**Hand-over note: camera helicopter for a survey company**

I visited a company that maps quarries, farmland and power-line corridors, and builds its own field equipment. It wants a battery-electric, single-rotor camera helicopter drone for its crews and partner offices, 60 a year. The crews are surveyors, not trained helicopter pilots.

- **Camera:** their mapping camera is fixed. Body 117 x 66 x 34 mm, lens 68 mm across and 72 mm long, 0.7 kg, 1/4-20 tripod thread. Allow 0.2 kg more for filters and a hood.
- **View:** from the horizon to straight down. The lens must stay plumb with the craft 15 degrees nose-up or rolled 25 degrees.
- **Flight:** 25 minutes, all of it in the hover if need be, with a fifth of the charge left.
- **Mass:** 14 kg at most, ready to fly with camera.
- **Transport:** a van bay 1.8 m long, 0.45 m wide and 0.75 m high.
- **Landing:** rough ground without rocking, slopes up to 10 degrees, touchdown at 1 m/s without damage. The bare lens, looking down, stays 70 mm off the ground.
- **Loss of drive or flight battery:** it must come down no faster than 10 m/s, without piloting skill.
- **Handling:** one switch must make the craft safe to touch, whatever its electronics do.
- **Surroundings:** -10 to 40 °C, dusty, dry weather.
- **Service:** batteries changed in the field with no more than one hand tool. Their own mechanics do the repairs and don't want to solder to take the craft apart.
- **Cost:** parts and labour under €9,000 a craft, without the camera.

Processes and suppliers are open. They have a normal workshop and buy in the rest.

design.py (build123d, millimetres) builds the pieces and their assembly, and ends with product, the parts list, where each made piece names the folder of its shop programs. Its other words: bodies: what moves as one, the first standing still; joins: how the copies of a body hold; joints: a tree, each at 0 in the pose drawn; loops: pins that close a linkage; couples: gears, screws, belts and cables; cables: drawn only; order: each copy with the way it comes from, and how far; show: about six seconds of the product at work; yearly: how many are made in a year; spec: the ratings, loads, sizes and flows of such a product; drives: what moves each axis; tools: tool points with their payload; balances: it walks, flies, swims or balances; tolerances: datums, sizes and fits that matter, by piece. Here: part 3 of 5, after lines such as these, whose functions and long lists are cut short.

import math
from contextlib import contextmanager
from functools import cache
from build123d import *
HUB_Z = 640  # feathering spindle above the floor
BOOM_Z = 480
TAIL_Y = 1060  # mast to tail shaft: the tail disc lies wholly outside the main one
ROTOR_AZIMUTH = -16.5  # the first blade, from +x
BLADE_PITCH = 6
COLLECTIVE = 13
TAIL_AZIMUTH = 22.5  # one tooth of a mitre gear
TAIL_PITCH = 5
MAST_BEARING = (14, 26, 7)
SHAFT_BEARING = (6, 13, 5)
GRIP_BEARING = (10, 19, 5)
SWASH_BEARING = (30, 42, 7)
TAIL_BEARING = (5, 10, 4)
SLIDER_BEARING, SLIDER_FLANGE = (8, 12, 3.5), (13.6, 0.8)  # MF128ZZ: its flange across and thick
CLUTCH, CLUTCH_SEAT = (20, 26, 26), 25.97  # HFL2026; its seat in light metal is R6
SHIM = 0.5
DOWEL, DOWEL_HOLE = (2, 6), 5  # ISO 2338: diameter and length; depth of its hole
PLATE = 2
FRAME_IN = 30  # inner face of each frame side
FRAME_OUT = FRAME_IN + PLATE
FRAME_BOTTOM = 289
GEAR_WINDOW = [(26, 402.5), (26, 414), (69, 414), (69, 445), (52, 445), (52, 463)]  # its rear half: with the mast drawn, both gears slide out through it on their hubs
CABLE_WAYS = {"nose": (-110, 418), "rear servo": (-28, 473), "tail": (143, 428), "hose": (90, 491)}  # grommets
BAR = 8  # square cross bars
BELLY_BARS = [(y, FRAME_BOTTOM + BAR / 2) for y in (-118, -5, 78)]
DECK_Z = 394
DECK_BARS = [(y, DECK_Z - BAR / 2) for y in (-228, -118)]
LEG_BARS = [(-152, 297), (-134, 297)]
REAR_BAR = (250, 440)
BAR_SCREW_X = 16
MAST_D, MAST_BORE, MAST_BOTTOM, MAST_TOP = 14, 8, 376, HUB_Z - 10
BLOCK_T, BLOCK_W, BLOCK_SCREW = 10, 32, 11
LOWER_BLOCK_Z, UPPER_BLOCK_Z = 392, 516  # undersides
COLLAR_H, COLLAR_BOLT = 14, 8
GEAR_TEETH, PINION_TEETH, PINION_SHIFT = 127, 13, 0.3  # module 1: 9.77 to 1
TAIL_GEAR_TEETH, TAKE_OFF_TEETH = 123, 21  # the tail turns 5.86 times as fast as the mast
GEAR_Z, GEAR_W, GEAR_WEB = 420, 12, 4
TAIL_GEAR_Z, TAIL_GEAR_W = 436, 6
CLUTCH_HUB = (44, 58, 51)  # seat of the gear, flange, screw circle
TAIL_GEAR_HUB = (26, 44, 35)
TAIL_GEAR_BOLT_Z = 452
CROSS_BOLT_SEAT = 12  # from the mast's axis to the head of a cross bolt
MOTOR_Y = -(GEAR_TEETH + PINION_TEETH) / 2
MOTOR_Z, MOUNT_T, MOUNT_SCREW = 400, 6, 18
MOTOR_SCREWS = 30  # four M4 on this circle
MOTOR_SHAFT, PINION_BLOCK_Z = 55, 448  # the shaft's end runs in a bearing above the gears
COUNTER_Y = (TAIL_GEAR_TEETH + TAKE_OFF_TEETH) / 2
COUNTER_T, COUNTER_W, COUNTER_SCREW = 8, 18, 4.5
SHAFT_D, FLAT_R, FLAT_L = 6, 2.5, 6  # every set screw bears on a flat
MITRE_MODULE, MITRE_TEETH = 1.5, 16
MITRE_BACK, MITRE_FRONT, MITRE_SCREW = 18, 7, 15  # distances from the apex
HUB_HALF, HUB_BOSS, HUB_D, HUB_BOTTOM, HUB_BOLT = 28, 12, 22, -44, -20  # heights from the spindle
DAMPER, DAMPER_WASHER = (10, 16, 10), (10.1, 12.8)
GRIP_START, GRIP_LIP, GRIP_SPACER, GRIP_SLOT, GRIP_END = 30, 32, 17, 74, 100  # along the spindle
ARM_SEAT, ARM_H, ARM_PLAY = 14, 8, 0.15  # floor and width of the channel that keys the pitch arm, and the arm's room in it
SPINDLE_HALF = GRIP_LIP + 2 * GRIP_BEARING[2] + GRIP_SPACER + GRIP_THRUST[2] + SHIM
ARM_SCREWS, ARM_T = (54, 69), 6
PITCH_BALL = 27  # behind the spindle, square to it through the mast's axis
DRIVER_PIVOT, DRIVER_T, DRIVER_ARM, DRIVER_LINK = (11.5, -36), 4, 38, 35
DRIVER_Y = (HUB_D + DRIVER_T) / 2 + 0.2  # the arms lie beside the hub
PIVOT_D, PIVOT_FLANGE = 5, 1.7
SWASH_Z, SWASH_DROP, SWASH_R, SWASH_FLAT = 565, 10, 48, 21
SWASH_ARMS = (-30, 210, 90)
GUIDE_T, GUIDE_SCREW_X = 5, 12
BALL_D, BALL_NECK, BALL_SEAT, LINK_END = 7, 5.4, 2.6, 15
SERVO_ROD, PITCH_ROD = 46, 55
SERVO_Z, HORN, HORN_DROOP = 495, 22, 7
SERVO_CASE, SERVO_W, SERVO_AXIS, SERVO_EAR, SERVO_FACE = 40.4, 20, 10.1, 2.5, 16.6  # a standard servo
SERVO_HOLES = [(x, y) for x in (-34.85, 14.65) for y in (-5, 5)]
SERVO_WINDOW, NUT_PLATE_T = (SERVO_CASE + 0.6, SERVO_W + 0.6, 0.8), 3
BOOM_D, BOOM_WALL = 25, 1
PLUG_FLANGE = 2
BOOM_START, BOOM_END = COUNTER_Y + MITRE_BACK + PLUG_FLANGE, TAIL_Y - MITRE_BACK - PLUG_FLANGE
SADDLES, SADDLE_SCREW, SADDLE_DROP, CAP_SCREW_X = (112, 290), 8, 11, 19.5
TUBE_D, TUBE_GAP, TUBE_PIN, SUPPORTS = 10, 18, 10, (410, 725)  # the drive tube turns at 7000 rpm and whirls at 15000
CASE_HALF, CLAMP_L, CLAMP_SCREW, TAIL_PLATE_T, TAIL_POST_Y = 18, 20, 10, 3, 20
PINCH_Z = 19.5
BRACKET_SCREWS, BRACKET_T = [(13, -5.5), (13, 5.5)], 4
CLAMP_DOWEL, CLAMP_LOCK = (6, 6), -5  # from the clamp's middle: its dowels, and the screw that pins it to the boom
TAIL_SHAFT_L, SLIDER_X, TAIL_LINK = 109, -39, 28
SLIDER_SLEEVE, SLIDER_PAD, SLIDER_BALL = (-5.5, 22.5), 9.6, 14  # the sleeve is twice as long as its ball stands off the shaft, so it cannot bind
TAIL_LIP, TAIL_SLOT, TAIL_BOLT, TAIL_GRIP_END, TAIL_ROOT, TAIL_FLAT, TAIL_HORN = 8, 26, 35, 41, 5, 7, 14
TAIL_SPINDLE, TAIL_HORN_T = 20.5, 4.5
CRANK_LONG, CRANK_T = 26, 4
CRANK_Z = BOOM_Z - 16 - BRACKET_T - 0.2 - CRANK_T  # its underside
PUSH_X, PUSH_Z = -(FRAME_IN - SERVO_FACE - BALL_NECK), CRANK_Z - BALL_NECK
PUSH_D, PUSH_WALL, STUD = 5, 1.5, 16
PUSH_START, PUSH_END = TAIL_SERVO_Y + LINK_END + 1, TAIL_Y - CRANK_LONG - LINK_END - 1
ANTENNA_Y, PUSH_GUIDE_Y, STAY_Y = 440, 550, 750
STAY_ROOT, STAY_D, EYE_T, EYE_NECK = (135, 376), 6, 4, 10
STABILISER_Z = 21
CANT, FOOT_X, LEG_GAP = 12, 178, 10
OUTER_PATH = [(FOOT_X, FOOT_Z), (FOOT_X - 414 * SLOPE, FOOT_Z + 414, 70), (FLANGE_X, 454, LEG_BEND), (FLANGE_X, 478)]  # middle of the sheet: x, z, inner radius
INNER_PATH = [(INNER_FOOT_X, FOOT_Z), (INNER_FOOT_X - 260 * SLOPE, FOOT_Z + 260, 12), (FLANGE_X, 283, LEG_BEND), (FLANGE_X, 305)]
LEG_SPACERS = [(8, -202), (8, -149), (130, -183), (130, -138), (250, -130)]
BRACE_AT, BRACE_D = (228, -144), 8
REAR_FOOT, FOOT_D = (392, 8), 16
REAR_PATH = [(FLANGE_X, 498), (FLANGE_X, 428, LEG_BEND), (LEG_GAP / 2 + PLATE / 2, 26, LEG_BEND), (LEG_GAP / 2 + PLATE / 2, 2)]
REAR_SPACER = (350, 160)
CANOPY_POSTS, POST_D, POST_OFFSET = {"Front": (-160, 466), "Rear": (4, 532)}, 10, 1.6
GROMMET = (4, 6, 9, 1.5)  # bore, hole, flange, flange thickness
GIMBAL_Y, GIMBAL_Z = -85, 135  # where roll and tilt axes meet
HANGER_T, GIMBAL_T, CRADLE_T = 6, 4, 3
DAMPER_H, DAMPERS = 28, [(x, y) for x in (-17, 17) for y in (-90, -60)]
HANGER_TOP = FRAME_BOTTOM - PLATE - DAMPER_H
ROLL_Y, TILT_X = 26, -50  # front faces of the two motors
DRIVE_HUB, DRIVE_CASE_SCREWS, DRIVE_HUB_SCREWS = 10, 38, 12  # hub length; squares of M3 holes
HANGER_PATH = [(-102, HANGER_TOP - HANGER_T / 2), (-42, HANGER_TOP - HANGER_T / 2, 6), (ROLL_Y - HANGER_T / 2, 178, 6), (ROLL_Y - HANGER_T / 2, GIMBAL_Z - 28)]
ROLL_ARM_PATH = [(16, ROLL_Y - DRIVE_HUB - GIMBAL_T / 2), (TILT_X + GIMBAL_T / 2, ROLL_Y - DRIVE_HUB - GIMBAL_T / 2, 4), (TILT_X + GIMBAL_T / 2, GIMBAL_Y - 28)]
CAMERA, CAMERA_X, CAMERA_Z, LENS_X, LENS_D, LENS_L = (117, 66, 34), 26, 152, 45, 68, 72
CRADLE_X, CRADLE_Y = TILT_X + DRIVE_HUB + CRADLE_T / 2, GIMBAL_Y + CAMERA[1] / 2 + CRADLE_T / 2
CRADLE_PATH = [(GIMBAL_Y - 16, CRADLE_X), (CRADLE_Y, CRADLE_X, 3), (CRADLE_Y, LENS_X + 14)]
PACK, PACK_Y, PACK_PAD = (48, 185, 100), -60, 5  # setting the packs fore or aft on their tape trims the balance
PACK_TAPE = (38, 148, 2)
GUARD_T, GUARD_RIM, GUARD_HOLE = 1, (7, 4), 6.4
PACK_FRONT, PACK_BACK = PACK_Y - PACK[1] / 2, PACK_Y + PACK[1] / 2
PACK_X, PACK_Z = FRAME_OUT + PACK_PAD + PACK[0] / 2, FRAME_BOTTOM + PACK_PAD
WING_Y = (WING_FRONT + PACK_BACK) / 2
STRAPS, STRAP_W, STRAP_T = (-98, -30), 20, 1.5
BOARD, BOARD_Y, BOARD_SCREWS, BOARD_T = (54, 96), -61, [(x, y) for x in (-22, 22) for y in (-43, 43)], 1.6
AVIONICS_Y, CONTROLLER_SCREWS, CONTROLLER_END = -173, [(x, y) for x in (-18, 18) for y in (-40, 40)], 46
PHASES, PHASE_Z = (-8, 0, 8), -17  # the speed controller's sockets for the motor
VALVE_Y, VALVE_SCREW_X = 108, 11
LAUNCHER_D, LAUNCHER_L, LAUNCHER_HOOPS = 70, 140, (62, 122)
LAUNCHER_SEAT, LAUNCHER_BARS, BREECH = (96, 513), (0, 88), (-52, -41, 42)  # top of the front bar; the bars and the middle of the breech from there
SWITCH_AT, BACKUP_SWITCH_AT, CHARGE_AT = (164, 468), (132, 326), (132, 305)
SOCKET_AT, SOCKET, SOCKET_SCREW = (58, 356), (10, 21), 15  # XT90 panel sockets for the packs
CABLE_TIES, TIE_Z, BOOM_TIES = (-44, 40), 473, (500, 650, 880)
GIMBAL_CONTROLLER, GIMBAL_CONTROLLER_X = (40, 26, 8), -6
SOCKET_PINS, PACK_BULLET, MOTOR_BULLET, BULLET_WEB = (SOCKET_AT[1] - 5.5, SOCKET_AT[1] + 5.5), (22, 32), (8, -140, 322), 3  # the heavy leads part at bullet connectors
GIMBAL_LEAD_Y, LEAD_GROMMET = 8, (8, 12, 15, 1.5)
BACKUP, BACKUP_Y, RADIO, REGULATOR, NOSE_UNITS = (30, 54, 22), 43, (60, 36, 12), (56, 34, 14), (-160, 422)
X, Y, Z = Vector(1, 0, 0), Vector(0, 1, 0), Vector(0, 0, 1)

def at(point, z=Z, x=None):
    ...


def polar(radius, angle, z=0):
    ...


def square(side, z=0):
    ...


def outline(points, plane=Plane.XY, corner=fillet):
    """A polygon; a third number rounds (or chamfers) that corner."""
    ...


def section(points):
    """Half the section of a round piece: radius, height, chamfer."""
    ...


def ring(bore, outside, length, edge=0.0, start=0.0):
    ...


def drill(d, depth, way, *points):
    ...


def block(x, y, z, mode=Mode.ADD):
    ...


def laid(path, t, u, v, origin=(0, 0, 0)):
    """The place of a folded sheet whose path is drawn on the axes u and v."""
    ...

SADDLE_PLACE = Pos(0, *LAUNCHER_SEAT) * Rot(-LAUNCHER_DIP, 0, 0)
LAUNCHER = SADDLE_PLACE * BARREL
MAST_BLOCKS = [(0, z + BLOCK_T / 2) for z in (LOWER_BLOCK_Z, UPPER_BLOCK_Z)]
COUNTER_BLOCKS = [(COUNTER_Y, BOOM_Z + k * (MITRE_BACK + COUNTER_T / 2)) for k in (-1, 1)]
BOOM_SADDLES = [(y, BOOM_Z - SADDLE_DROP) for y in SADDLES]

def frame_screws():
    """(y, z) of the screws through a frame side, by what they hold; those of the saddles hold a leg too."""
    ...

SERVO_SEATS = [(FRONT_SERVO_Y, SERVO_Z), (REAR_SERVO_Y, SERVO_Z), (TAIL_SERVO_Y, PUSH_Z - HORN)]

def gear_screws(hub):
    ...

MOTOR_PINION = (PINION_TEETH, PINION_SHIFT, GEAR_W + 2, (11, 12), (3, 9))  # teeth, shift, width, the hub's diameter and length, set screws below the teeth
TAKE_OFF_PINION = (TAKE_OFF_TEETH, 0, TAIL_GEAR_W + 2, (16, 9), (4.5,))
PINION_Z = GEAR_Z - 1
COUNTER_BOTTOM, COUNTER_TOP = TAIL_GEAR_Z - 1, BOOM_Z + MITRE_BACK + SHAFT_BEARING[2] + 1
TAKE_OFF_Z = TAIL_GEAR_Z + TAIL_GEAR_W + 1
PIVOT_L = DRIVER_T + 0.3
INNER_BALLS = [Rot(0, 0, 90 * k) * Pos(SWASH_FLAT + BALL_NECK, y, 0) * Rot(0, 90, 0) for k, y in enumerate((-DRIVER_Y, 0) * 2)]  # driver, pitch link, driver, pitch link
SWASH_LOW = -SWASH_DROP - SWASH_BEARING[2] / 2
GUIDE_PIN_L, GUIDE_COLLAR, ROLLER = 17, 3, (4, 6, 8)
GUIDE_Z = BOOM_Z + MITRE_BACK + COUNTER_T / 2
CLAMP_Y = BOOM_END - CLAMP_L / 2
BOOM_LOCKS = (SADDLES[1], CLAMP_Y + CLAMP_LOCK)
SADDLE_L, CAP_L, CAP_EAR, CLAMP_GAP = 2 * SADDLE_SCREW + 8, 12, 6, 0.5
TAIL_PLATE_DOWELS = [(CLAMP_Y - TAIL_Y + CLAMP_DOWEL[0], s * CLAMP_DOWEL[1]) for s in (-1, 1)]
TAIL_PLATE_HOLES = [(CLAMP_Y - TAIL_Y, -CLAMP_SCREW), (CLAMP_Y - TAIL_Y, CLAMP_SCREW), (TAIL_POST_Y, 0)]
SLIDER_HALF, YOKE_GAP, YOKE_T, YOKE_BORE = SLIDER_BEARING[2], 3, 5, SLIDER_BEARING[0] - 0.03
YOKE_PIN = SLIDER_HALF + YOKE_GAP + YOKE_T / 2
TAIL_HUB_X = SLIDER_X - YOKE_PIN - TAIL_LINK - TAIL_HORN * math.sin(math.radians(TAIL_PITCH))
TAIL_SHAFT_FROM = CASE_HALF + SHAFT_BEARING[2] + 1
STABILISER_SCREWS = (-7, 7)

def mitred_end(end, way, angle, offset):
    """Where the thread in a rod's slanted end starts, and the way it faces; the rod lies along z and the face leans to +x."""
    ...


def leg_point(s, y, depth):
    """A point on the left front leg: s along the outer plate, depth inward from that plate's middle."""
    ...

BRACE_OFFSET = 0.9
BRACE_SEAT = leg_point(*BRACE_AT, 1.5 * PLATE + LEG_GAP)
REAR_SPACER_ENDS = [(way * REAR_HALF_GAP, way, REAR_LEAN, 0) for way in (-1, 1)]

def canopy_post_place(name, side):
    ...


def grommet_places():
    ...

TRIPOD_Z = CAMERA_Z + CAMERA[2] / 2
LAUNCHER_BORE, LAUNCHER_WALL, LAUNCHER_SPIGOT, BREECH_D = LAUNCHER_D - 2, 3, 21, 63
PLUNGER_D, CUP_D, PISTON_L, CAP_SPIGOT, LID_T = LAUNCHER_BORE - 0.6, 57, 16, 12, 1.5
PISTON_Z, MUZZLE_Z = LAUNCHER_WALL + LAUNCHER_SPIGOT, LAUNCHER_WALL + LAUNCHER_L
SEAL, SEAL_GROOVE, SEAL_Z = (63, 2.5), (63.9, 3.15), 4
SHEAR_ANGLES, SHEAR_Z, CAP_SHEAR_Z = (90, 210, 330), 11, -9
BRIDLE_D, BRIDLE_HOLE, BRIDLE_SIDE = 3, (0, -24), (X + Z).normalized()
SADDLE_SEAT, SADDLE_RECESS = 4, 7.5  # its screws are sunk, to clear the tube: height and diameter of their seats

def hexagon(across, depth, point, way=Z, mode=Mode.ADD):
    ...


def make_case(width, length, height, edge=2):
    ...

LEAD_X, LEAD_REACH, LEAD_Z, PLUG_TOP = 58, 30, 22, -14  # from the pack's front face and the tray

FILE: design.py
@cache
def make_gimbal_damper():
    with BuildPart() as damper:
        revolve(outline([(0, 0), (5.5, 0), (5.5, 3), (8.5, 8, 6), (8.5, DAMPER_H - 8, 6), (5.5, DAMPER_H - 3), (5.5, DAMPER_H), (0, DAMPER_H)], Plane.XZ), Axis.Z)
        drill(3, 7, Z, (0, 0, 0))
        drill(3, 7, -Z, (0, 0, DAMPER_H))
    return damper.part


@cache
def make_air_valve():
    """Solenoid valve with its air bottle on top."""
    with BuildPart() as valve:
        add(make_case(32, 30, 24))
        revolve(outline([(0, 24), (6, 24), (6, 30), (16, 38, 6), (16, 128, 14), (0, 128)], Plane.XZ), Axis.Z)
        drill(3, 6, Z, (-VALVE_SCREW_X, 0, 0), (VALVE_SCREW_X, 0, 0))
    return valve.part


@cache
def make_air_fitting():
    with BuildPart() as fitting:
        hexagon(9, 5, (0, 0, 0))
        add(ring(0, 8.5, 13))
        add(ring(0, 5, 4, start=-4))
        drill(2.5, 17, -Z, (0, 0, 13))
    return fitting.part


SWITCH_ROWS, SWITCH_TAGS = (-2.4, 2.4), (-17, -12)
TAG_AT, TAG_W, TAG_T = 4, 2, 0.8  # a pole's two tags, either side of the switch's middle


@cache
def make_toggle_switch():
    """Two poles, each with a row of two tags along y, which its contact joins."""
    with BuildPart() as switch:
        block((-6, 6), (-6.5, 6.5), (SWITCH_TAGS[1], 0))
        for x in SWITCH_ROWS:
            for y in (-TAG_AT, TAG_AT):
                block((x - TAG_T / 2, x + TAG_T / 2), (y - TAG_W / 2, y + TAG_W / 2), SWITCH_TAGS)
        add(ring(0, 6, 8))
        add(ring(0, 3, 10, start=8))
    return switch.part


@cache
def make_charge_socket():
    """For a 5.5 x 2.1 barrel plug."""
    with BuildPart() as socket:
        revolve(section([(0, -13), (3.25, -13), (3.25, -8), (4, -8), (4, 0), (5, 0), (5, 2), (2.9, 2), (2.9, -8), (1, -8), (1, 1), (0, 1)]), Axis.Z)
    return socket.part


@cache
def make_panel_nut(d, across, height):
    with BuildPart() as nut:
        hexagon(across, height, (0, 0, 0))
        drill(d, height, Z, (0, 0, 0))
    return nut.part


@cache
def make_grommet(size, panel):
    bore, hole, flange, t = size
    with BuildPart() as grommet:
        revolve(outline([(bore / 2, t), (flange / 2, t, 0.6), (flange / 2, 0), (hole / 2, 0), (hole / 2, -panel), (flange / 2, -panel), (flange / 2, -panel - t, 0.6), (bore / 2, -panel - t)], Plane.XZ), Axis.Z)
    return grommet.part


@cache
def make_tripod_screw():
    with BuildPart() as screw:
        add(ring(0, 6.35, 8, start=-8))
        add(ring(0, 14, 3))
        hexagon(4, 2, (0, 0, 3), -Z, Mode.SUBTRACT)
    return screw.part


@cache
def make_piston_seal():
    with BuildPart() as seal:
        Torus(sum(SEAL) / 2, SEAL[1] / 2)
    return seal.part


@cache
def make_parachute():
    """Packed in its bag, 390 cm3; it fills the piston's cup and the cap's."""
    r, cup, low, high = LAUNCHER_BORE / 2 - 0.1, CUP_D / 2 - 0.1, PISTON_Z + PISTON_L, MUZZLE_Z - CAP_SPIGOT
    with BuildPart() as pack:
        revolve(section([(0, PISTON_Z + LAUNCHER_WALL), (cup, PISTON_Z + LAUNCHER_WALL, 1), (cup, low), (r, low, 1), (r, high, 1), (cup, high), (cup, MUZZLE_Z, 1), (0, MUZZLE_Z)]), Axis.Z)
    return pack.part


BRIDLE_R = (BOOM_D + BRIDLE_D) / 2


@cache
def make_boom_tie():
    """Round the boom, and the bridle, which lies toward +x."""
    def loop(by):
        with BuildSketch() as hull:
            Circle(BOOM_D / 2 + by)
            tangent = math.degrees(math.acos((BOOM_D - BRIDLE_D) / 2 / BRIDLE_R))
            sides = [(polar(BOOM_D / 2 + by, s * tangent), X * BRIDLE_R + polar(BRIDLE_D / 2 + by, s * tangent)) for s in (-1, 1)]
            add(outline([tuple(p)[:2] for p in (*sides[0], *sides[1][::-1])]))
            with Locations((BRIDLE_R, 0)):
                Circle(BRIDLE_D / 2 + by)
        return hull.sketch

    with BuildPart() as tie:
        extrude(loop(1), 1.25, both=True)
        block((-BOOM_D / 2 - 4, -BOOM_D / 2 + 1), (-2.2, 2.2), (-2.3, 2.3))
        extrude(loop(0), 3, both=True, mode=Mode.SUBTRACT)
    return tie.part


@cache
def make_cable_tie():
    """Round the upper edge of the gears' window, and the leads that run along it."""
    x0, z0, z1 = FRAME_IN - 4.8, GEAR_WINDOW[-1][1], TIE_Z
    with BuildPart() as tie:
        extrude(outline([(x, z, 1) for x, z in ((x0 - 1, z0 - 1), (FRAME_OUT + 1, z0 - 1), (FRAME_OUT + 1, z1 + 1), (x0 - 1, z1 + 1))], Plane.XZ), 1.25, both=True)
        block((FRAME_OUT, FRAME_OUT + 4), (-2.3, 2.3), (z1 - 6, z1 - 1.5))
        block((x0, FRAME_OUT), (-3, 3), (z0, z1), Mode.SUBTRACT)
    return tie.part


@cache
def make_support_cup():
    """Rubber, drawn as moulded: it is squeezed between bearing and boom."""
    _, outside, width = GRIP_BEARING
    bore, r = outside / 2 - 0.2, BOOM_D / 2 - BOOM_WALL + 0.25
    with BuildPart() as cup:
        revolve(section([(8.25, -2), (r, -2, 0.5), (r, width + 2, 0.5), (8.75, width + 2), (8.75, width), (bore, width), (bore, 0), (8.25, 0)]), Axis.Z)
    return cup.part


# ================================================================ where every copy sits, in the order of assembly
PLACES, BODIES, JOINS, STEPS, JOINTS, LOOPS = {}, {"frame": []}, [], [[]], [], []
BEARINGS = {MAST_BEARING: "Mast bearing", SHAFT_BEARING: "Shaft bearing", GRIP_BEARING: "Grip bearing", SWASH_BEARING: "Swash bearing", TAIL_BEARING: "Tail bearing", SLIDER_BEARING: "Slider bearing"}
SIDES = (1, -1)  # left, right


def xyz(vector):
    return [round(v, 4) + 0.0 for v in Vector(vector)]


def axis_of(place):
    return place.z_axis.direction


def put(name, body, place):
    """Sets a copy of a piece on a body, and gives its name."""
    PLACES.setdefault(name, []).append(place)
    BODIES.setdefault(body, []).append(f"{name}-{len(PLACES[name])}")
    return BODIES[body][-1]


def step(copies, way=None, travel=40):
    """way: where the copies come from, or a list of moves from their place outward."""
    words = {"path": [xyz(move) for move in way]} if isinstance(way, list) else {"from": xyz(way), "travel": travel} if way else {}
    STEPS[-1].append({"put": copies, **words})


def fit(name, body, place, way=None, travel=40, **joins):
    """One copy in a step of its own; a keyword names a join and the copy that it is made with."""
    copy = put(name, body, place)
    step([copy], way, travel)
    JOINS.extend([copy, other, kind] for kind, other in joins.items())
    return copy


def screws(name, body, *places, travel=40):
    """Fasteners, each driven along its own axis."""
    ways = {}
    for place in places:
        ways.setdefault(tuple(xyz(axis_of(place))), []).append(put(name, body, place))
    for way, copies in ways.items():
        step(copies, way, travel)


@contextmanager
def group(name, way=None, travel=40):
    """What is built aside and then goes in as one."""
    STEPS.append([])
    yield
    steps = STEPS.pop()
    STEPS[-1].append({"group": name, "steps": steps})
    step([f"@{name}"], way, travel)


def bearing(size, place, shaft_body, housing_body, way, travel=40, housing=None, shaft=None, joins=("press", "press")):
    """A ring is fixed in its housing or on its shaft, where these are named; joins: the outer ring's, then the inner ring's."""
    inner, outer = put(f"{BEARINGS[size]} inner ring", shaft_body, place), put(f"{BEARINGS[size]} outer ring", housing_body, place)
    step([inner, outer], way, travel)
    JOINS.extend([ring, seat, join] for ring, seat, join in zip((outer, inner), (housing, shaft), joins) if seat)


def joint(name, kind, on, place, axis=None, **words):
    """Moves the body of the same name."""
    JOINTS.append({"name": name, "type": kind, "on": on, "moves": name, "at": xyz(place.position), "axis": xyz(axis or axis_of(place)), **words})


def ball_loop(first, second, ball):
    LOOPS.append({"between": [first, second], "type": "ball", "at": xyz(ball.position), "axis": xyz(axis_of(ball))})


def eye_on(ball, toward):
    """The place of a link's eye on that ball, its shank pointing to a point."""
    along = (toward - ball.position).normalized()
    return at(ball.position, axis_of(ball) - along * along.dot(axis_of(ball)), along)


def link_end(link, body, ball, toward, way=None):
    step([put("Link ball", body, ball), put("Link end", link, eye_on(ball, toward))], way)


def ball_screw(body, ball, travel=15):
    screws("Screw M2.5x12", body, ball * Pos(0, 0, BALL_SEAT), travel=travel)


def ball_link(name, rod, length, way, travel, first, second):
    """A threaded rod with a ball end on each of two (body, ball) pairs."""
    along = (second[1].position - first[1].position).normalized()
    with group(name, way, travel):
        fit(rod, name, at((first[1].position + second[1].position + along * length) / 2, along))
        link_end(name, *first, second[1].position, -along)
        link_end(name, *second, first[1].position, along)
    joint(name, "ball", first[0], first[1], along, range=[-22, 22])
    ball_loop(name, second[0], second[1])


def on_side(side, y, z, layers=1):
    return at((side * (FRAME_IN + layers * PLATE), y, z), X * side, Y)


def side_screws(side, *held):
    screws("Screw M3x8", "frame", *[on_side(side, *p) for name in held for p in frame_screws()[name]])


def dowels(piece, half, *spots):
    """Pressed into both ends of a piece, until they stand flush with the outside of its plates."""
    for side in SIDES:
        for y, z in spots:
            fit("Pin 2x6", "frame", at((side * (half - DOWEL[1]), y, z), X * side), X * side, 12, press=piece)


def along_boom(y):
    return at((0, y, BOOM_Z), Y, -X)

def servo(name, case, horn, nut_way):
    """Gives the place of the ball on its horn."""
    output = at(case.position, axis_of(case), horn)
    fit("Servo nut plate", "frame", case * Pos(0, 0, -PLATE - NUT_PLATE_T), nut_way)
    step([put("Servo case", "frame", case), put("Servo output", name, output)], axis_of(case), 45)
    screws("Screw M3x8", "frame", *[case * Pos(x, y, SERVO_EAR) for x, y in SERVO_HOLES], travel=8.3)
    joint(name, "hinge", "frame", output, X, range=[-23, 23] if horn == Z else [-24, 26])
    return output * Pos(HORN, 0, SERVO_FACE + BALL_NECK)


def cross_bolt(place):
    screws("Screw M4x25", "rotor", place * at((0, CROSS_BOLT_SEAT, 0), Y))


def set_screw(body, shaft, way, length=4):
    screws(f"Set screw M3x{length}", body, shaft * at(way * (FLAT_R + length), way), travel=8)


def meshing(phase, teeth, pinion_teeth, bearing_angle):
    """Where a pinion's first tooth points, if it stands at that bearing from a wheel turned to phase."""
    return polar(1, bearing_angle + 180 + (180 + (bearing_angle - phase) * teeth) / pinion_teeth)


MAST = Rot(0, 0, ROTOR_AZIMUTH)
ROTOR = Pos(0, 0, HUB_Z) * MAST
DROOP = Vector(0, math.cos(math.radians(HORN_DROOP)), -math.sin(math.radians(HORN_DROOP)))


def build_side(side):
    fit("Frame side", "frame", at((FRAME_IN if side > 0 else -FRAME_OUT, 0, 0), X, Y))
    for name in CANOPY_POSTS:
        fit(f"{name} canopy post", "frame", canopy_post_place(name, side), X * side)
    screws("Screw M3x8", "frame", *[at((side * FRAME_IN, *p), X * -side) for p in CANOPY_POSTS.values()])
    socket = on_side(side, *SOCKET_AT)
    fit("Pack socket", "frame", socket, X * side)
    screws("Screw M3x10", "frame", *[socket * Pos(0, s * SOCKET_SCREW, 2.5) for s in SIDES])
    screws("Locknut M3", "frame", *[socket * at((0, s * SOCKET_SCREW, -PLATE), -Z) for s in SIDES])
    screws("Lead grommet", "frame", *[on_side(side, *CABLE_WAYS[name]) for name in ("nose", "tail", "rear servo" if side > 0 else "hose")])
    if side > 0:
        for name, spot in (("Arming switch", SWITCH_AT), ("Backup switch", BACKUP_SWITCH_AT)):
            fit(name, "frame", on_side(side, *spot, 0), -X)
            fit("Switch nut", "frame", on_side(side, *spot), X)
        fit("Charge socket", "frame", on_side(side, *CHARGE_AT), X)
        fit("Socket nut", "frame", at((FRAME_IN, *CHARGE_AT), -X, Z), -X)
        return servo("rear servo", at((FRAME_IN, *SERVO_SEATS[1]), -X, Y), DROOP, X)
    return servo("tail servo", at((-FRAME_IN, *SERVO_SEATS[2]), X, Y), Z, -X)


MAST_SEATS = {"lower": at((0, 0, LOWER_BLOCK_Z), -Z, -X), "upper": Pos(0, 0, UPPER_BLOCK_Z + BLOCK_T)}  # the blocks' outer faces


def build_mast_blocks():
    for (name, outward), spot in zip(MAST_SEATS.items(), MAST_BLOCKS):
        with group(f"{name} bearing block", X, 80):
            housing = fit("Bearing block", "frame", outward * Pos(0, 0, -BLOCK_T))
            bearing(MAST_BEARING, outward * Pos(0, 0, -MAST_BEARING[2]), "rotor", "frame", axis_of(outward), housing=housing, shaft="Mast-1")
            dowels(housing, FRAME_OUT, spot)
        screws("Screw M3x8", "frame", *[on_side(-1, s * BLOCK_SCREW, spot[1]) for s in SIDES])


def build_mast():
    """The gears slide in through the window, and the mast drops through them."""
    level = lambda z: Pos(0, 0, z) * MAST
    sideways = lambda z: level(z) * Rot(0, 0, -90)
    with group("gears", [Y * -3, X * -140]):
        sleeve = fit("Clutch sleeve", "rotor", sideways(GEAR_Z))
        with group("main gear", Z, 60):
            hub = fit("Clutch hub", "rotor", level(GEAR_Z))
            fit("One-way clutch", "rotor", level(GEAR_Z + GEAR_W - CLUTCH[2]), Z, press=hub, clamp=sleeve)
            fit("Main gear", "rotor", level(GEAR_Z), Z)
            screws("Screw M3x8", "rotor", *[level(GEAR_Z + GEAR_WEB) * Pos(p) for p in gear_screws(CLUTCH_HUB)])
        with group("tail drive gear", Z, 40):
            fit("Tail gear hub", "rotor", sideways(TAIL_GEAR_Z))
            fit("Tail drive gear", "rotor", level(TAIL_GEAR_Z), -Z)
            screws("Screw M3x10", "rotor", *[level(TAIL_GEAR_Z) * at(p, -Z) for p in gear_screws(TAIL_GEAR_HUB)])
    fit("Mast", "rotor", level(MAST_BOTTOM), Z, 170)
    cross_bolt(sideways(TAIL_GEAR_BOLT_Z))
    for outward, travel in zip(MAST_SEATS.values(), (40, 120)):
        fit("Mast collar", "rotor", MAST * outward, axis_of(outward), travel)
        cross_bolt(MAST * outward * Pos(0, 0, COLLAR_BOLT))
    joint("rotor", "hinge", "frame", ROTOR, -Z)


def build_motor():
    face, tooth = Pos(0, MOTOR_Y, MOTOR_Z), meshing(ROTOR_AZIMUTH, GEAR_TEETH, PINION_TEETH, -90)
    fit("Motor mount", "frame", face)
    step([put("Motor stator", "frame", face), put("Motor rotor", "motor", at(face.position, Z, tooth))], -Z, 50)
    screws("Screw M4x12", "frame", *[face * Pos(p) for p in square(MOTOR_SCREWS / math.sqrt(2), MOUNT_T)])
    wheel = at((0, MOTOR_Y, PINION_Z), Z, tooth)
    fit("Motor pinion", "motor", wheel, Z, 60, glue="Motor rotor-1")  # with retaining compound
    for z in MOTOR_PINION[4]:
        set_screw("motor", wheel * Pos(0, 0, -z), X, 3)
    fit("Pinion spacer", "motor", wheel * Pos(0, 0, MOTOR_PINION[2]), Z, 30)
    downward = at((0, MOTOR_Y, PINION_BLOCK_Z), -Z, X)
    with group("pinion block", Z, 30):
        housing = fit("Countershaft block", "frame", downward * Pos(0, 0, -COUNTER_T))
        bearing(SHAFT_BEARING, downward * Pos(0, 0, -SHAFT_BEARING[2]), "motor", "frame", -Z, housing=housing, shaft="Motor rotor-1")
    joint("motor", "hinge", "frame", face, Z)


def mitre_gear(body, place, way, travel=40):
    fit("Mitre gear", body, place, way, travel)
    set_screw(body, place * Pos(0, 0, MITRE_SCREW), Y)


def build_countershaft():
    apex, first = Pos(0, COUNTER_Y, BOOM_Z), meshing(ROTOR_AZIMUTH, TAIL_GEAR_TEETH, TAKE_OFF_TEETH, 90)
    teeth = [first.rotate(Axis.Z, 360 * k / TAKE_OFF_TEETH) for k in range(TAKE_OFF_TEETH)]
    tooth = max(teeth, key=lambda way: math.cos(MITRE_TEETH * math.atan2(way.Y, way.X)))  # the flats lie under the tooth that also puts the mitre gears in mesh
    fit("Countershaft", "countershaft", at((0, COUNTER_Y, COUNTER_BOTTOM), Z, tooth))
    mitre_gear("countershaft", apex * at((0, 0, 0), Z, tooth.cross(Z)), Z)
    fit("Gear sleeve", "countershaft", apex * Pos(0, 0, -MITRE_BACK), -Z, 60)
    for name, way, spot in zip(("lower", "upper"), (-Z, Z), COUNTER_BLOCKS):
        inward = apex * at(way * MITRE_BACK, -way, X * -way.Z)
        with group(f"{name} countershaft block", way, 40):
            housing = fit("Countershaft block", "frame", inward * Pos(0, 0, -COUNTER_T))
            bearing(SHAFT_BEARING, inward * Pos(0, 0, -SHAFT_BEARING[2]), "countershaft", "frame", -way, housing=housing, shaft="Countershaft-1")
            dowels(housing, FRAME_OUT, spot)
    wheel = at((0, COUNTER_Y, TAKE_OFF_Z), -Z, tooth)
    fit("Take-off pinion", "countershaft", wheel, -Z)
    set_screw("countershaft", wheel * Pos(0, 0, -TAKE_OFF_PINION[4][0]), X)
    guide = at((0, COUNTER_Y - COUNTER_W / 2, GUIDE_Z), -Y, X)
    fit("Swash guide", "frame", guide, -Y)
    screws("Screw M3x10", "frame", *[guide * Pos(s * GUIDE_SCREW_X, 0, GUIDE_T) for s in SIDES])
    joint("countershaft", "hinge", "frame", apex, Z)


def build_belly():
    under = FRAME_BOTTOM - PLATE
    tray = fit("Belly tray", "frame", Pos(0, 0, under))
    for x, y in DAMPERS:
        fit("Gimbal damper", "frame", Pos(x, y, HANGER_TOP), -Z)
    screws("Screw M3x8", "frame", *[Pos(x, y, FRAME_BOTTOM) for x, y in DAMPERS])
    posts = [Vector(x, BOARD_Y + y, FRAME_BOTTOM) for x, y in BOARD_SCREWS]
    screws("Threaded spacer", "frame", *[Pos(p) for p in posts])
    fit("Power board", "frame", Pos(0, BOARD_Y, FRAME_BOTTOM + 10), Z)
    screws("Screw M3x6", "frame", *[Pos(p + Z * (10 + BOARD_T)) for p in posts], *[at(p - Z * PLATE, -Z) for p in posts])
    fit("Air valve", "frame", Pos(0, VALVE_Y, FRAME_BOTTOM), Z)
    screws("Screw M3x6", "frame", *[at((s * VALVE_SCREW_X, VALVE_Y, under), -Z) for s in SIDES])
    screws("Lead grommet", "frame", Pos(0, GIMBAL_LEAD_Y, FRAME_BOTTOM))
    pad = fit("Backup pad", "frame", Pos(0, BACKUP_Y, FRAME_BOTTOM), Z, glue=tray)
    fit("Backup pack", "frame", Pos(0, BACKUP_Y, PACK_Z), Z, glue=pad)


def build_avionics():
    deck = fit("Nose deck", "frame", Pos(0, AVIONICS_Y, DECK_Z))
    fit("Speed controller", "frame", Pos(0, AVIONICS_Y, DECK_Z), -Z)
    screws("Screw M3x6", "frame", *[Pos(x, AVIONICS_Y + y, DECK_Z + PLATE) for x, y in CONTROLLER_SCREWS])
    pad = fit("Autopilot pad", "frame", Pos(0, AVIONICS_Y, DECK_Z + PLATE), Z, glue=deck)
    fit("Autopilot", "frame", Pos(0, AVIONICS_Y, DECK_Z + PLATE + PACK_PAD), Z, glue=pad)
    for y, z in DECK_BARS:
        fit("Cross bar", "frame", Pos(0, y, z), -Z)
    screws("Screw M3x8", "frame", *[Pos(s * BAR_SCREW_X, y, DECK_Z + PLATE) for y, _ in DECK_BARS for s in SIDES])
    for x in PHASES:
        fit("Phase plug", "frame", at((x, AVIONICS_Y + CONTROLLER_END, DECK_Z + PHASE_Z), Y), Y, 15, press="Speed controller-1")  # held by its contact springs


def build_frame():
    with group("right side"):
        horns = {"tail servo": build_side(-1)}
    build_mast_blocks()
    with group("countershaft", X, 80):
        build_countershaft()
    side_screws(-1, "countershaft")
    build_mast()
    with group("motor", [Y * -10, X * 90]):
        build_motor()
    side_screws(-1, "motor")
    with group("avionics", X, 80):
        build_avionics()
    side_screws(-1, "deck")
    for y, z in BELLY_BARS:
        fit("Cross bar", "frame", Pos(0, y, z), X, 80)
        screws("Screw M3x8", "frame", on_side(-1, y, z))
    for name, (y, z) in zip(("front", "rear"), BOOM_SADDLES):
        with group(f"{name} saddle", X, 80):
            dowels(fit("Boom saddle", "frame", along_boom(y)), FRAME_OUT, (y, z))
    with group("left side", X, 100):
        horns["rear servo"] = build_side(1)
    side_screws(1, "mast", "countershaft", "motor", "deck", "belly")
    for name, side in (("left servo", 1), ("right servo", -1)):
        horns[name] = servo(name, on_side(side, *SERVO_SEATS[0]), DROOP, [X * -side, Z * 70])
    fit("Bullet connector", "frame", at((0, SOCKET_AT[0], SOCKET_PINS[1]), X), -Z, 100)
    for x, y, z in ((*PACK_BULLET, SOCKET_PINS[0]), MOTOR_BULLET):
        for side in SIDES:
            fit("Bullet connector", "frame", at((side * x, y, z), Y), -Z, 100)
    with group("belly", -Z, 140):
        build_belly()
    screws("Screw M3x8", "frame", *[at((s * BAR_SCREW_X, y, FRAME_BOTTOM - PLATE), -Z) for y, _ in BELLY_BARS for s in SIDES])
    fit("Radio", "frame", on_side(-1, *NOSE_UNITS), -X, glue="Frame side-1")  # this and the regulator are on double-sided tape
    fit("Regulator", "frame", on_side(1, *NOSE_UNITS), X, glue="Frame side-2")
    for k, side in enumerate((-1, 1), 1):
        for y in CABLE_TIES:
            tie = put("Cable tie", "frame", Pos(0, y, 0) * Rot(0, 0, 90 - 90 * side))
            STEPS[-1].append({"put": [tie], "in_place": "tied"})
            JOINS.append([tie, f"Frame side-{k}", "tie"])
    return horns


def leg_plate(path, side):
    return laid(path, PLATE, X * side, Z)


def build_legs():
    name = lambda leg, side: f"{leg} leg {'left' if side > 0 else 'right'}"
    handed = lambda side, v: Vector(side * v.X, v.Y, v.Z)
    outward = Vector(math.cos(math.radians(CANT)), 0, math.sin(math.radians(CANT)))
    on_leg = lambda side, spot, depth, way: at(handed(side, leg_point(*spot, depth)), handed(side, outward * way))
    for y, z in [*LEG_BARS, REAR_BAR]:
        fit("Cross bar", "frame", Pos(0, y, z), -Z, 30)
    fit("Leg brace", "frame", at((0, BRACE_SEAT.Y, BRACE_SEAT.Z - BRACE_OFFSET), X, Z), -Z)
    for side in SIDES:
        with group(name("front", side), X * side, 60):
            fit(name("Outer", side), "frame", leg_plate(OUTER_PATH, side))
            screws("Threaded spacer", "frame", *[on_leg(side, spot, PLATE / 2, -1) for spot in LEG_SPACERS], travel=20)
            screws("Screw M3x6", "frame", *[on_leg(side, spot, -PLATE / 2, 1) for spot in LEG_SPACERS])
            screws("Plain spacer 10", "frame", on_leg(side, BRACE_AT, PLATE / 2, -1), travel=20)
            fit(name("Inner", side), "frame", leg_plate(INNER_PATH, side), handed(side, -outward))
            screws("Screw M3x6", "frame", *[on_leg(side, spot, 1.5 * PLATE + LEG_GAP, -1) for spot in LEG_SPACERS])
        screws("Screw M3x10", "frame", *[on_side(side, *p, 2) for p in frame_screws()["outer"] + frame_screws()["inner"]])
        screws("Screw M3x20", "frame", on_leg(side, BRACE_AT, -PLATE / 2, 1))
    fit(name("Rear", 1), "frame", leg_plate(REAR_PATH, 1), X)
    spacer = at((0, *REAR_SPACER), X, -Z)
    fit("Rear spacer", "frame", spacer, -X)
    fit("Rear foot", "frame", at((0, *REAR_FOOT), X), -X)
    fit(name("Rear", -1), "frame", leg_plate(REAR_PATH, -1), -X)
    screws("Screw M3x10", "frame", *[on_side(side, *p, 2) for p in frame_screws()["rear"] for side in SIDES])
    screws("Screw M3x8", "frame", *[spacer * at(*mitred_end(*end)) * Pos(0, 0, PLATE) for end in REAR_SPACER_ENDS])
    screws("Screw M3x20", "frame", at((LEG_GAP / 2 + PLATE, *REAR_FOOT), X))
    screws("Locknut M3", "frame", at((-LEG_GAP / 2 - PLATE, *REAR_FOOT), -X))


def thrust_bearing(name, place, housing_body, shaft_body, way, travel=60):
    step([put(f"{name} housing race", housing_body, place), put(f"{name} shaft race", shaft_body, place)], way, travel)


def radius_link(name, piece, carrier, pin, body, ball, way, travel=40):
    """Its fork is pinned to the carrier and its eye lies on the ball."""
    eye = eye_on(ball, pin.position)
    step([put(piece, name, eye), put(f"{piece} ball", body, ball)], way, travel)
    joint(name, "hinge", carrier, pin, range=[-25, 25])
    ball_loop(name, body, ball)


TAIL_BLADE_WAY = Vector(0, math.cos(math.radians(TAIL_AZIMUTH)), math.sin(math.radians(TAIL_AZIMUTH)))
TAIL_ROTOR = at((TAIL_HUB_X, TAIL_Y, BOOM_Z), -X, TAIL_BLADE_WAY)
SLIDER = at((SLIDER_X, TAIL_Y, BOOM_Z), -X, TAIL_BLADE_WAY)
TAIL_GRIPS = [TAIL_ROTOR * Rot(0, 0, 180 * k) * Rot(-TAIL_PITCH, 0, 0) for k in range(2)]
TAIL_BALLS = [grip * at((0, TAIL_HORN, 0), -X) for grip in TAIL_GRIPS]
CRANK = Pos(SLIDER_X, TAIL_Y - CRANK_LONG, CRANK_Z)
BRACKET = Pos(0, CLAMP_Y, CRANK_Z + CRANK_T + 0.2)


def build_tail_case():
    """Each plate goes onto the clamp's dowels; the left one brings the shaft with it."""
    apex = Pos(0, TAIL_Y, BOOM_Z)
    left, right = [apex * at(X * side * CASE_HALF, X * side, Y) for side in SIDES]

    def plate(name, place):
        with group(f"{name} tail plate", axis_of(place), 80):
            bearing(SHAFT_BEARING, place, "tail shaft", "frame", -axis_of(place), housing=fit("Tail plate", "frame", place), shaft="Tail shaft-1")

    with group("tail shaft", X, 120):
        fit("Tail shaft", "tail shaft", apex * at(X * TAIL_SHAFT_FROM, -X, TAIL_ROTOR.y_axis.direction))
        mitre_gear("tail shaft", apex * at((0, 0, 0), X, -TAIL_BLADE_WAY), X)
        fit("Gear sleeve", "tail shaft", apex * at(X * -CASE_HALF, X), -X, 100)
        plate("left", left)
    fit("Spacer post", "frame", apex * at(Y * TAIL_POST_Y, X), -X, 60)
    screws("Screw M3x8", "frame", *[left * Pos(x, y, TAIL_PLATE_T) for x, y in TAIL_PLATE_HOLES])
    plate("right", right)
    screws("Screw M3x8", "frame", *[right * Pos(x, y, TAIL_PLATE_T) for x, y in TAIL_PLATE_HOLES])
    fit("Crank bracket", "frame", BRACKET, -Z)
    screws("Screw M3x8", "frame", *[BRACKET * at((x, y, 0), -Z) for x, y in BRACKET_SCREWS])
    joint("tail shaft", "hinge", "frame", apex, -X)


def build_tail_rotor():
    collar = at(SLIDER.position, -X, -Z)
    ball = collar * at((SLIDER_BALL, 0, 0), X)
    with group("pitch slider", -X, 60):
        sleeve = fit("Slider sleeve", "slider", SLIDER)
        with group("slider ring", -X, 30):
            housing = fit("Slider ring", "slider ring", collar)
            for side in SIDES:
                flange = collar * at((0, 0, side * SLIDER_HALF), Z * -side)
                bearing(SLIDER_BEARING, flange, "slider", "slider ring", -axis_of(flange), housing=housing)
            fit("Slider ball", "slider ring", ball, -Z)
        fit("Slider shim", "slider", SLIDER * Pos(0, 0, SLIDER_HALF), -X)
        yoke = fit("Pitch yoke", "slider", SLIDER * Pos(0, 0, YOKE_PIN) * Rot(0, 0, 90), -X, press=sleeve)
    joint("slider", "turn-slide", "tail shaft", SLIDER, range={"slide": [-7.5, 7.5], "turn": [-2, 2]})
    joint("slider ring", "hinge", "slider", SLIDER)
    with group("tail rotor", -X, 40):
        hub = TAIL_ROTOR * at((0, 0, 0), X, Y)
        fit("Tail hub", "tail shaft", hub)
        for k, grip in enumerate(TAIL_GRIPS):
            name, spindle = f"tail grip {k + 1}", grip * at((0, 0, 0), X, Y)
            out, stack = axis_of(spindle), TAIL_LIP + 2 * TAIL_BEARING[2]
            housing = fit("Tail grip", name, spindle, out)
            for z in (TAIL_LIP, TAIL_LIP + TAIL_BEARING[2]):
                bearing(TAIL_BEARING, spindle * Pos(0, 0, z), "tail shaft", name, out, housing=housing, shaft="Tail hub-1")
            fit("Tail shim", name, spindle * Pos(0, 0, stack), out)
            thrust_bearing("Tail thrust bearing", spindle * Pos(0, 0, stack + SHIM), name, "tail shaft", out)
            screws("Washer M3", "tail shaft", spindle * Pos(0, 0, TAIL_SPINDLE))
            screws("Cap screw M3x6", "tail shaft", spindle * Pos(0, 0, TAIL_SPINDLE + 0.5))
            bolt = grip * Pos(TAIL_BOLT, 0, 0)
            fit("Tail blade", name, bolt * Rot(180, 0, 0), out)
            screws("Tail blade bolt", name, bolt * Pos(0, 0, TAIL_FLAT))
            screws("Locknut M3", name, bolt * at(Z * -TAIL_FLAT, -Z))
            joint(name, "hinge", "tail shaft", spindle, range=[-33, 33])
    set_screw("tail shaft", hub, X)
    for k in range(2):
        half = SLIDER * Rot(0, 0, 180 * k)
        pin = half * at((0, TAIL_HORN, YOKE_PIN), X)
        radius_link(f"tail link {k + 1}", "Tail link", "slider", pin, f"tail grip {k + 1}", TAIL_BALLS[k], TAIL_GRIPS[k].y_axis.direction, 12)
        fit("Pin 2x8", "slider", pin * Pos(0, 0, -4), axis_of(pin), 12, press=yoke)
        ball_screw(f"tail grip {k + 1}", TAIL_BALLS[k], 12)
    fit("Bellcrank", "bellcrank", CRANK, -Z)
    pivot = CRANK * at((0, 0, CRANK_T + 0.2), -Z)
    fit("Pivot sleeve", "frame", pivot, -Z)
    screws("Screw M3x10", "frame", pivot * Pos(0, 0, PIVOT_L + PIVOT_FLANGE))
    joint("bellcrank", "hinge", "frame", CRANK, range=[-18, 18])
    LOOPS.append({"between": ["bellcrank", "slider ring"], "type": "slot", "at": xyz(ball.position), "axis": xyz(Y), "along": xyz(Z)})


def build_boom(horn):
    boom = fit("Boom", "frame", along_boom(BOOM_START))
    with group("antenna", Y, 600):
        mount = fit("Antenna mount", "frame", along_boom(ANTENNA_Y), glue=boom)
        fit("Satellite antenna", "frame", Pos(0, ANTENNA_Y, BOOM_Z + 30), Z, glue=mount)
    fit("Pushrod guide", "frame", along_boom(PUSH_GUIDE_Y), Y, 480, glue=boom)
    with group("stay band", Y, 300):
        band = fit("Stay band", "frame", along_boom(STAY_Y), glue=boom)
        for place in [*[at((s * CASE_HALF, STAY_Y, BOOM_Z), X * s) for s in SIDES], *[Pos(0, STAY_Y + y, BOOM_Z + STABILISER_Z) for y in STABILISER_SCREWS]]:
            fit("Insert", "frame", place, axis_of(place), press=band)  # set hot
        fit("Stabiliser", "frame", Pos(0, STAY_Y, BOOM_Z + STABILISER_Z), Z)
        screws("Screw M3x6", "frame", *[Pos(0, STAY_Y + y, BOOM_Z + STABILISER_Z + PLATE) for y in STABILISER_SCREWS])
    with group("tail clamp", Y, 40):
        dowels(fit("Tail clamp", "frame", along_boom(CLAMP_Y), clamp=boom), CASE_HALF + TAIL_PLATE_T, *[(TAIL_Y + y, BOOM_Z + z) for y, z in TAIL_PLATE_DOWELS])
    across = X.rotate(Axis.Y, 180 / MITRE_TEETH)
    ends = [at((0, BOOM_START - PLUG_FLANGE, BOOM_Z), -Y, across), at((0, BOOM_END + PLUG_FLANGE, BOOM_Z), Y, across)]
    with group("drive shaft", Y, 960):
        tube = fit("Drive tube", "drive shaft", at((0, BOOM_START + TUBE_GAP, BOOM_Z), Y, across))
        for k, y in enumerate(SUPPORTS, 1):
            with group(f"shaft support {k}", Y, TAIL_Y - y):
                cup = fit("Support cup", "frame", along_boom(y), press=boom)
                bearing(GRIP_BEARING, along_boom(y), "drive shaft", "frame", Y, housing=cup, shaft=tube, joins=("press", "glue"))  # retaining compound; the cups go into the boom with silicone oil
        for end in ends:
            fit("Drive stub", "drive shaft", end, axis_of(end), glue=tube)
            fit("Pin 2x10", "drive shaft", end * at((-TUBE_D / 2, 0, -PLUG_FLANGE - TUBE_GAP - TUBE_PIN), X), across, press=tube)
    for name, end in zip(("front", "rear"), ends):
        with group(f"{name} boom plug", axis_of(end), 40):
            housing = fit("Boom plug", "frame", end, glue=boom)
            bearing(SHAFT_BEARING, end * Pos(0, 0, -SHAFT_BEARING[2]), "drive shaft", "frame", axis_of(end), housing=housing)
        mitre_gear("drive shaft", end * at(Z * MITRE_BACK, -Z, Y), axis_of(end))
    joint("drive shaft", "hinge", "frame", ends[0])
    build_tail_case()
    screws("Screw M3x10", "frame", BRACKET * at((0, CLAMP_LOCK, 0), -Z))
    screws("Cap screw M3x12", "frame", along_boom(CLAMP_Y) * at((-7, PINCH_Z + 1, 0), -X))
    build_tail_rotor()
    ball = CRANK * at((PUSH_X - SLIDER_X, 0, -BALL_NECK), -Z)
    fit("Pushrod", "pushrod", at((PUSH_X, PUSH_START, PUSH_Z), Y), -Y, 480)
    for y, way in ((PUSH_START, -Y), (PUSH_END, Y)):
        fit("Pushrod stud", "pushrod", at(Vector(PUSH_X, y, PUSH_Z) - way * STUD / 2, -way), way, 10)
    link_end("pushrod", "bellcrank", ball, horn.position, Y)
    link_end("pushrod", "tail servo", horn, ball.position, -Y)
    ball_screw("bellcrank", ball)
    joint("pushrod", "ball", "tail servo", horn, Y, range=[-22, 22])
    ball_loop("pushrod", "bellcrank", ball)


def build_tail(horn):
    with group("boom", [Y * 8, Z * 6, Y * 260]):
        build_boom(horn)
    screws("Screw M3x6", "frame", at((0, BOOM_LOCKS[0], BOOM_Z - 16), -Z))
    ball_screw("tail servo", horn)
    for y in SADDLES:
        fit("Boom cap", "frame", along_boom(y), Z, 70, clamp="Boom-1")
        screws("Cap screw M3x12", "frame", *[Pos(s * CAP_SCREW_X, y, BOOM_Z + CAP_EAR) for s in SIDES], travel=60)
    along = Vector(0, STAY_Y - STAY_ROOT[0], BOOM_Z - STAY_ROOT[1]).normalized()
    fit("Spacer post", "frame", at((0, *STAY_ROOT), X), Y, 60)
    for side in SIDES:
        x = side * (CASE_HALF + EYE_T / 2)
        with group(f"{'left' if side > 0 else 'right'} stay", -Z, 30):
            stay = fit("Stay", "frame", at(Vector(x, *STAY_ROOT) + along * EYE_NECK, along))
            fit("Stay eye", "frame", at((x, *STAY_ROOT), X, along), -along, glue=stay)
            fit("Stay eye", "frame", at((x, STAY_Y, BOOM_Z), X, -along), along, glue=stay)
        fit("Plain spacer 8", "frame", at((side * (CASE_HALF + EYE_T), *STAY_ROOT), X * side), -Z, 20)
        screws("Screw M3x20", "frame", on_side(side, *STAY_ROOT))
        screws("Screw M3x8", "frame", at((side * (CASE_HALF + EYE_T), STAY_Y, BOOM_Z), X * side))


SWASH = Pos(0, 0, SWASH_Z) * MAST
OUTER_BALLS = [at(polar(SWASH_R, angle, SWASH_Z - SWASH_DROP), polar(1, angle)) for angle in SWASH_ARMS]
GRIPS = [ROTOR * Rot(0, 0, 180 * k) * Rot(-BLADE_PITCH, 0, 0) for k in range(2)]


def build_swashplate(horns):
    with group("swashplate", Z, 100):
        inner = fit("Swash inner ring", "swashplate", SWASH)
        race = put("Swash race", "swashplate", SWASH)
        step([race, put("Swash ball", "swash ball", SWASH)], Z)
        JOINS.append([race, inner, "glue"])
        with group("outer ring", -Z, 30):
            housing = fit("Swash outer ring", "outer ring", Pos(0, 0, SWASH_Z - SWASH_DROP))
            bearing(SWASH_BEARING, SWASH * Pos(0, 0, SWASH_LOW), "swashplate", "outer ring", Z, housing=housing, shaft=inner, joins=("glue", "glue"))
    joint("swash ball", "slide", "rotor", SWASH, range=[-4, 10])
    joint("swashplate", "ball", "swash ball", SWASH, range={"tilt": [-10, 10], "lean": [-10, 10], "turn": [-2, 2]})
    joint("outer ring", "hinge", "swashplate", SWASH)
    for side, ball, way in zip(("left", "right", "rear"), OUTER_BALLS, (X, -X, Z)):
        horn = horns[f"{side} servo"]
        ball_link(f"{side} servo link", "Servo rod", SERVO_ROD, way, 90, (f"{side} servo", horn), ("outer ring", ball))
        ball_screw(f"{side} servo", horn, 50)
        if side != "rear":
            ball_screw("outer ring", ball)
    pin = OUTER_BALLS[2] * Pos(0, 0, BALL_SEAT)
    fit("Guide pin", "outer ring", pin, Y)
    roller = pin * Pos(0, 0, (GUIDE_COLLAR + GUIDE_PIN_L) / 2)
    fit("Guide roller", "guide roller", roller, Y)
    screws("Screw M2.5x30", "outer ring", pin * Pos(0, 0, GUIDE_PIN_L))
    joint("guide roller", "slide", "outer ring", roller, range=[-3, 3])
    LOOPS.append({"between": ["frame", "guide roller"], "type": "slot", "at": xyz(roller.position), "axis": xyz(Y), "along": xyz(Z)})


def elbow(pivot, ball):
    """Where a driver arm meets its link."""
    reach = ball - pivot
    swing = math.degrees(math.acos((DRIVER_ARM ** 2 + reach.length ** 2 - DRIVER_LINK ** 2) / (2 * DRIVER_ARM * reach.length)))
    return pivot + reach.normalized().rotate(Axis.Y, -swing) * DRIVER_ARM

def build_head():
    with group("rotor head", Z, 60):
        hub = fit("Rotor hub", "rotor", ROTOR, clamp="Mast-1")
        shaft = ROTOR * at((0, 0, 0), X, Y)
        dampers = [fit("Head damper", "rotor", grip * at(X * (HUB_HALF - DAMPER[2]), X), grip.x_axis.direction, press=hub) for grip in GRIPS]
        spindle = fit("Spindle", "rotor", shaft, axis_of(shaft), 100)
        JOINS.extend([damper, spindle, "press"] for damper in dampers)
        for k, grip in enumerate(GRIPS):
            name, axis = f"grip {k + 1}", grip * at((0, 0, 0), X, Y)
            out, thrust, second = axis_of(axis), GRIP_LIP + GRIP_BEARING[2] + GRIP_SPACER, SPINDLE_HALF - GRIP_BEARING[2]
            fit("Damper washer", "rotor", axis, out)
            with group(name, out, 40):
                housing = fit("Blade grip", name, axis)
                bearing(GRIP_BEARING, axis * Pos(0, 0, GRIP_LIP), "rotor", name, out, 70, housing=housing, shaft=spindle)
                fit("Grip spacer", name, axis * Pos(0, 0, thrust - GRIP_SPACER), out, 70)
                thrust_bearing("Grip thrust bearing", axis * Pos(0, 0, thrust), name, "rotor", out)  # between the radial bearings, which so stand 28 apart
                fit("Grip shim", "rotor", axis * Pos(0, 0, second - SHIM), out, 60)
                bearing(GRIP_BEARING, axis * Pos(0, 0, second), "rotor", name, out, 70, housing=housing, shaft=spindle)
                fit("Pitch arm", name, grip, grip.y_axis.direction)
                screws("Screw M3x10", name, *[grip * at((x, ARM_SEAT + ARM_T, 0), Y) for x in ARM_SCREWS])
            screws("Washer M6", "rotor", axis * Pos(0, 0, SPINDLE_HALF), travel=60)
            screws("Screw M6x12", "rotor", axis * Pos(0, 0, SPINDLE_HALF + 1.6), travel=60)
            joint(name, "hinge", "rotor", axis, -out, range=[-COLLECTIVE - BLADE_PITCH, COLLECTIVE + 8 - BLADE_PITCH])
    for name, side in (("Screw M4x30", 1), ("Locknut M4", -1)):
        screws(name, "rotor", ROTOR * at((0, side * HUB_D / 2, HUB_BOLT), Y * side))
    for k, grip in enumerate(GRIPS):
        half, name = ROTOR * Rot(0, 0, 180 * k), f"driver {k + 1}"
        pivot, ball = Vector(-DRIVER_PIVOT[0], -DRIVER_Y, DRIVER_PIVOT[1]), Pos(0, 0, SWASH_Z - HUB_Z) * INNER_BALLS[0]
        knee = elbow(pivot, ball.position)
        arm, pin = half * at(pivot, -Y, knee - pivot), half * at(knee, -Y)
        with group(name, axis_of(arm), 25):
            lever = fit("Driver arm", name, arm * Pos(0, 0, -DRIVER_T / 2))
            radius_link(f"{name} link", "Driver link", name, pin, "swashplate", half * ball, -Z)
            fit("Pin 2x8", name, pin * Pos(0, 0, -4), axis_of(pin), press=lever)
        sleeve = arm * Pos(0, 0, HUB_D / 2 - DRIVER_Y)
        fit("Pivot sleeve", "rotor", sleeve, axis_of(arm))
        screws("Screw M3x25", "rotor", sleeve * Pos(0, 0, PIVOT_L + PIVOT_FLANGE))
        ball_screw("swashplate", half * ball)
        joint(name, "hinge", "rotor", arm, range=[-25, 25])
    for k, grip in enumerate(GRIPS):
        low, high = SWASH * INNER_BALLS[2 * k + 1], grip * at((0, PITCH_BALL, 0), -X)
        ball_link(f"pitch link {k + 1}", "Pitch rod", PITCH_ROD, axis_of(low), 60, ("swashplate", low), (f"grip {k + 1}", high))
        ball_screw("swashplate", low)
        ball_screw(f"grip {k + 1}", high)


AIR_FITTING = LAUNCHER * at((0, 0, 0), -Z)


def build_launcher():
    aft, up = axis_of(LAUNCHER), axis_of(SADDLE_PLACE)
    piston, muzzle = LAUNCHER * Pos(0, 0, PISTON_Z), LAUNCHER * Pos(0, 0, MUZZLE_Z)
    with group("parachute launcher", [Z * 14, Y * 80]):
        saddle = fit("Launcher saddle", "frame", SADDLE_PLACE)
        for y in LAUNCHER_BARS:
            fit("Cross bar", "frame", SADDLE_PLACE * Pos(0, y, -BAR / 2), -up)
            for name, z in (("Washer M3", SADDLE_SEAT), ("Screw M3x10", SADDLE_SEAT + 0.5)):
                screws(name, "frame", *[SADDLE_PLACE * Pos(s * BAR_SCREW_X, y, z) for s in SIDES])
        tube = fit("Launcher tube", "frame", LAUNCHER * Pos(0, 0, LAUNCHER_WALL), aft, 160, glue=saddle)
        # the piston goes in from the breech, so that its seal passes no screw hole
        with group("piston", -aft, 60):
            fit("Launcher piston", "frame", piston)
            fit("Piston seal", "frame", piston * Pos(0, 0, SEAL_Z), -aft, 10)
        screws("Shear screw", "frame", *[piston * at(polar(LAUNCHER_D / 2, angle, SHEAR_Z), polar(1, angle)) for angle in SHEAR_ANGLES], travel=10)
        fit("Launcher base", "frame", LAUNCHER, -aft, glue=tube)
        screws("Air fitting", "frame", AIR_FITTING)
        fit("Parachute", "frame", LAUNCHER, aft, 140)
        with group("launcher cap", aft):
            fit("Launcher cap", "frame", muzzle)
            fit("Cap seal", "frame", muzzle * Pos(0, 0, -SEAL_Z), -aft, 12)
        screws("Cap shear screw", "frame", muzzle * at((0, LAUNCHER_D / 2, CAP_SHEAR_Z), Y))
    for side in SIDES:
        side_screws(side, "launcher")
    for y in BOOM_TIES:
        tie = put("Boom tie", "frame", at((0, y, BOOM_Z), Y, BRIDLE_SIDE))
        STEPS[-1].append({"put": [tie], "in_place": "tied"})
        JOINS.append([tie, "Boom-1", "tie"])


def gimbal_drive(name, carrier, face, plate, travel):
    step([put("Gimbal drive case", carrier, face), put("Gimbal drive hub", name, face)], -axis_of(face))
    screws(f"Screw M3x{plate + 6}", carrier, *[face * Pos(p) for p in square(DRIVE_CASE_SCREWS, plate)])
    joint(name, "hinge", carrier, face, range=travel)


def build_gimbal():
    roll, tilt, plane = at((0, ROLL_Y, GIMBAL_Z), -Y, X), at((TILT_X, GIMBAL_Y, GIMBAL_Z), X, Y), (0, 0, GIMBAL_Z)
    fit("Gimbal hanger", "frame", laid(HANGER_PATH, HANGER_T, Y, Z), -Z)
    screws("Screw M3x12", "frame", *[at((x, y, HANGER_TOP - HANGER_T), -Z) for x, y in DAMPERS])
    gimbal_drive("roll", "frame", roll, HANGER_T, [-30, 30])
    fit("Roll arm", "roll", laid(ROLL_ARM_PATH, GIMBAL_T, X, Y, plane), -Y)
    screws("Screw M3x10", "roll", *[roll * Pos(p) for p in square(DRIVE_HUB_SCREWS, DRIVE_HUB + GIMBAL_T)])
    gimbal_drive("tilt", "roll", tilt, GIMBAL_T, [-105, 20])  # from above level to past straight down, so that the lens finds the horizon when the nose drops and stays plumb when it rises
    fit("Camera cradle", "tilt", laid(CRADLE_PATH, CRADLE_T, Y, X, plane), X)
    screws("Screw M3x8", "tilt", *[tilt * Pos(p) for p in square(DRIVE_HUB_SCREWS, DRIVE_HUB + CRADLE_T)])
    fit("Gimbal controller", "tilt", at((GIMBAL_CONTROLLER_X, CRADLE_Y + CRADLE_T / 2, TRIPOD_Z), Y, X), Y, 15, glue="Camera cradle-1")  # on double-sided tape
    fit("Camera", "tilt", Pos(CAMERA_X, GIMBAL_Y, CAMERA_Z), -Y, 100)
    screws("Tripod screw", "tilt", at((LENS_X, CRADLE_Y + CRADLE_T / 2, TRIPOD_Z), Y), travel=20)


def build_packs():
    for k, side in enumerate((-1, 1), 1):
        flank = on_side(side, PACK_Y, PACK_Z + PACK[2] / 2)
        pad = fit("Pack pad", "frame", flank, X * side, glue=f"Frame side-{k}")
        fit("Pack guard", "frame", at((side * (FRAME_OUT + PACK_PAD - GUARD_T / 2) - GUARD_T / 2, 0, 0), X, Y), X * side, glue=pad)  # on double-sided tape
        cushion = fit("Pack cushion", "frame", Pos(side * PACK_X, WING_Y, FRAME_BOTTOM), Z, glue="Belly tray-1")
        tape = fit("Pack tape", "frame", Pos(side * PACK_X, WING_Y, PACK_Z - PACK_TAPE[2]), Z, glue=cushion)
        JOINS.append([tape, f"Flight pack-{k}", "glue"])  # its loop half is stuck to the pack, and peels off the hooks with it
        front = Pos(side * LEAD_X, PACK_FRONT, FRAME_BOTTOM)
        step([put("Flight pack", "frame", Pos(side * PACK_X, PACK_Y, PACK_Z)), put("Balance lead", "frame", front),
              put("Balance plug", "frame", front * Pos(0, -LEAD_REACH, PLUG_TOP))], [Z * 3, Y * -320])
        JOINS.extend([[f"Balance lead-{k}", f"Flight pack-{k}", "glue"], [f"Balance lead-{k}", f"Balance plug-{k}", "crimp"]])  # the lead is soldered to the cells and taped under the sleeve
        for y in STRAPS:
            strap = put("Pack strap", "frame", Pos(0, y, 0) * Rot(0, 0, 90 - 90 * side))
            STEPS[-1].append({"put": [strap], "in_place": "threaded"})
            JOINS.extend([strap, held, "tie"] for held in (f"Flight pack-{k}", "Belly tray-1"))  # shut by hook and loop
        fit("Pack plug", "frame", on_side(side, *SOCKET_AT), X * side, 20, press=f"Pack socket-{k}")  # held by its contact springs, and pulled by hand


def build_canopy():
    with group("canopy", -Y, 320):
        top = fit("Canopy top", "frame", Location())
        fit("Canopy belly", "frame", Location(), -Z, glue=top)
        screws("Grommet", "frame", *grommet_places())
    screws("Washer M3", "frame", *[place * Pos(0, 0, GROMMET[3]) for place in grommet_places()])
    screws("Screw M3x10", "frame", *[place * Pos(0, 0, GROMMET[3] + 0.5) for place in grommet_places()])
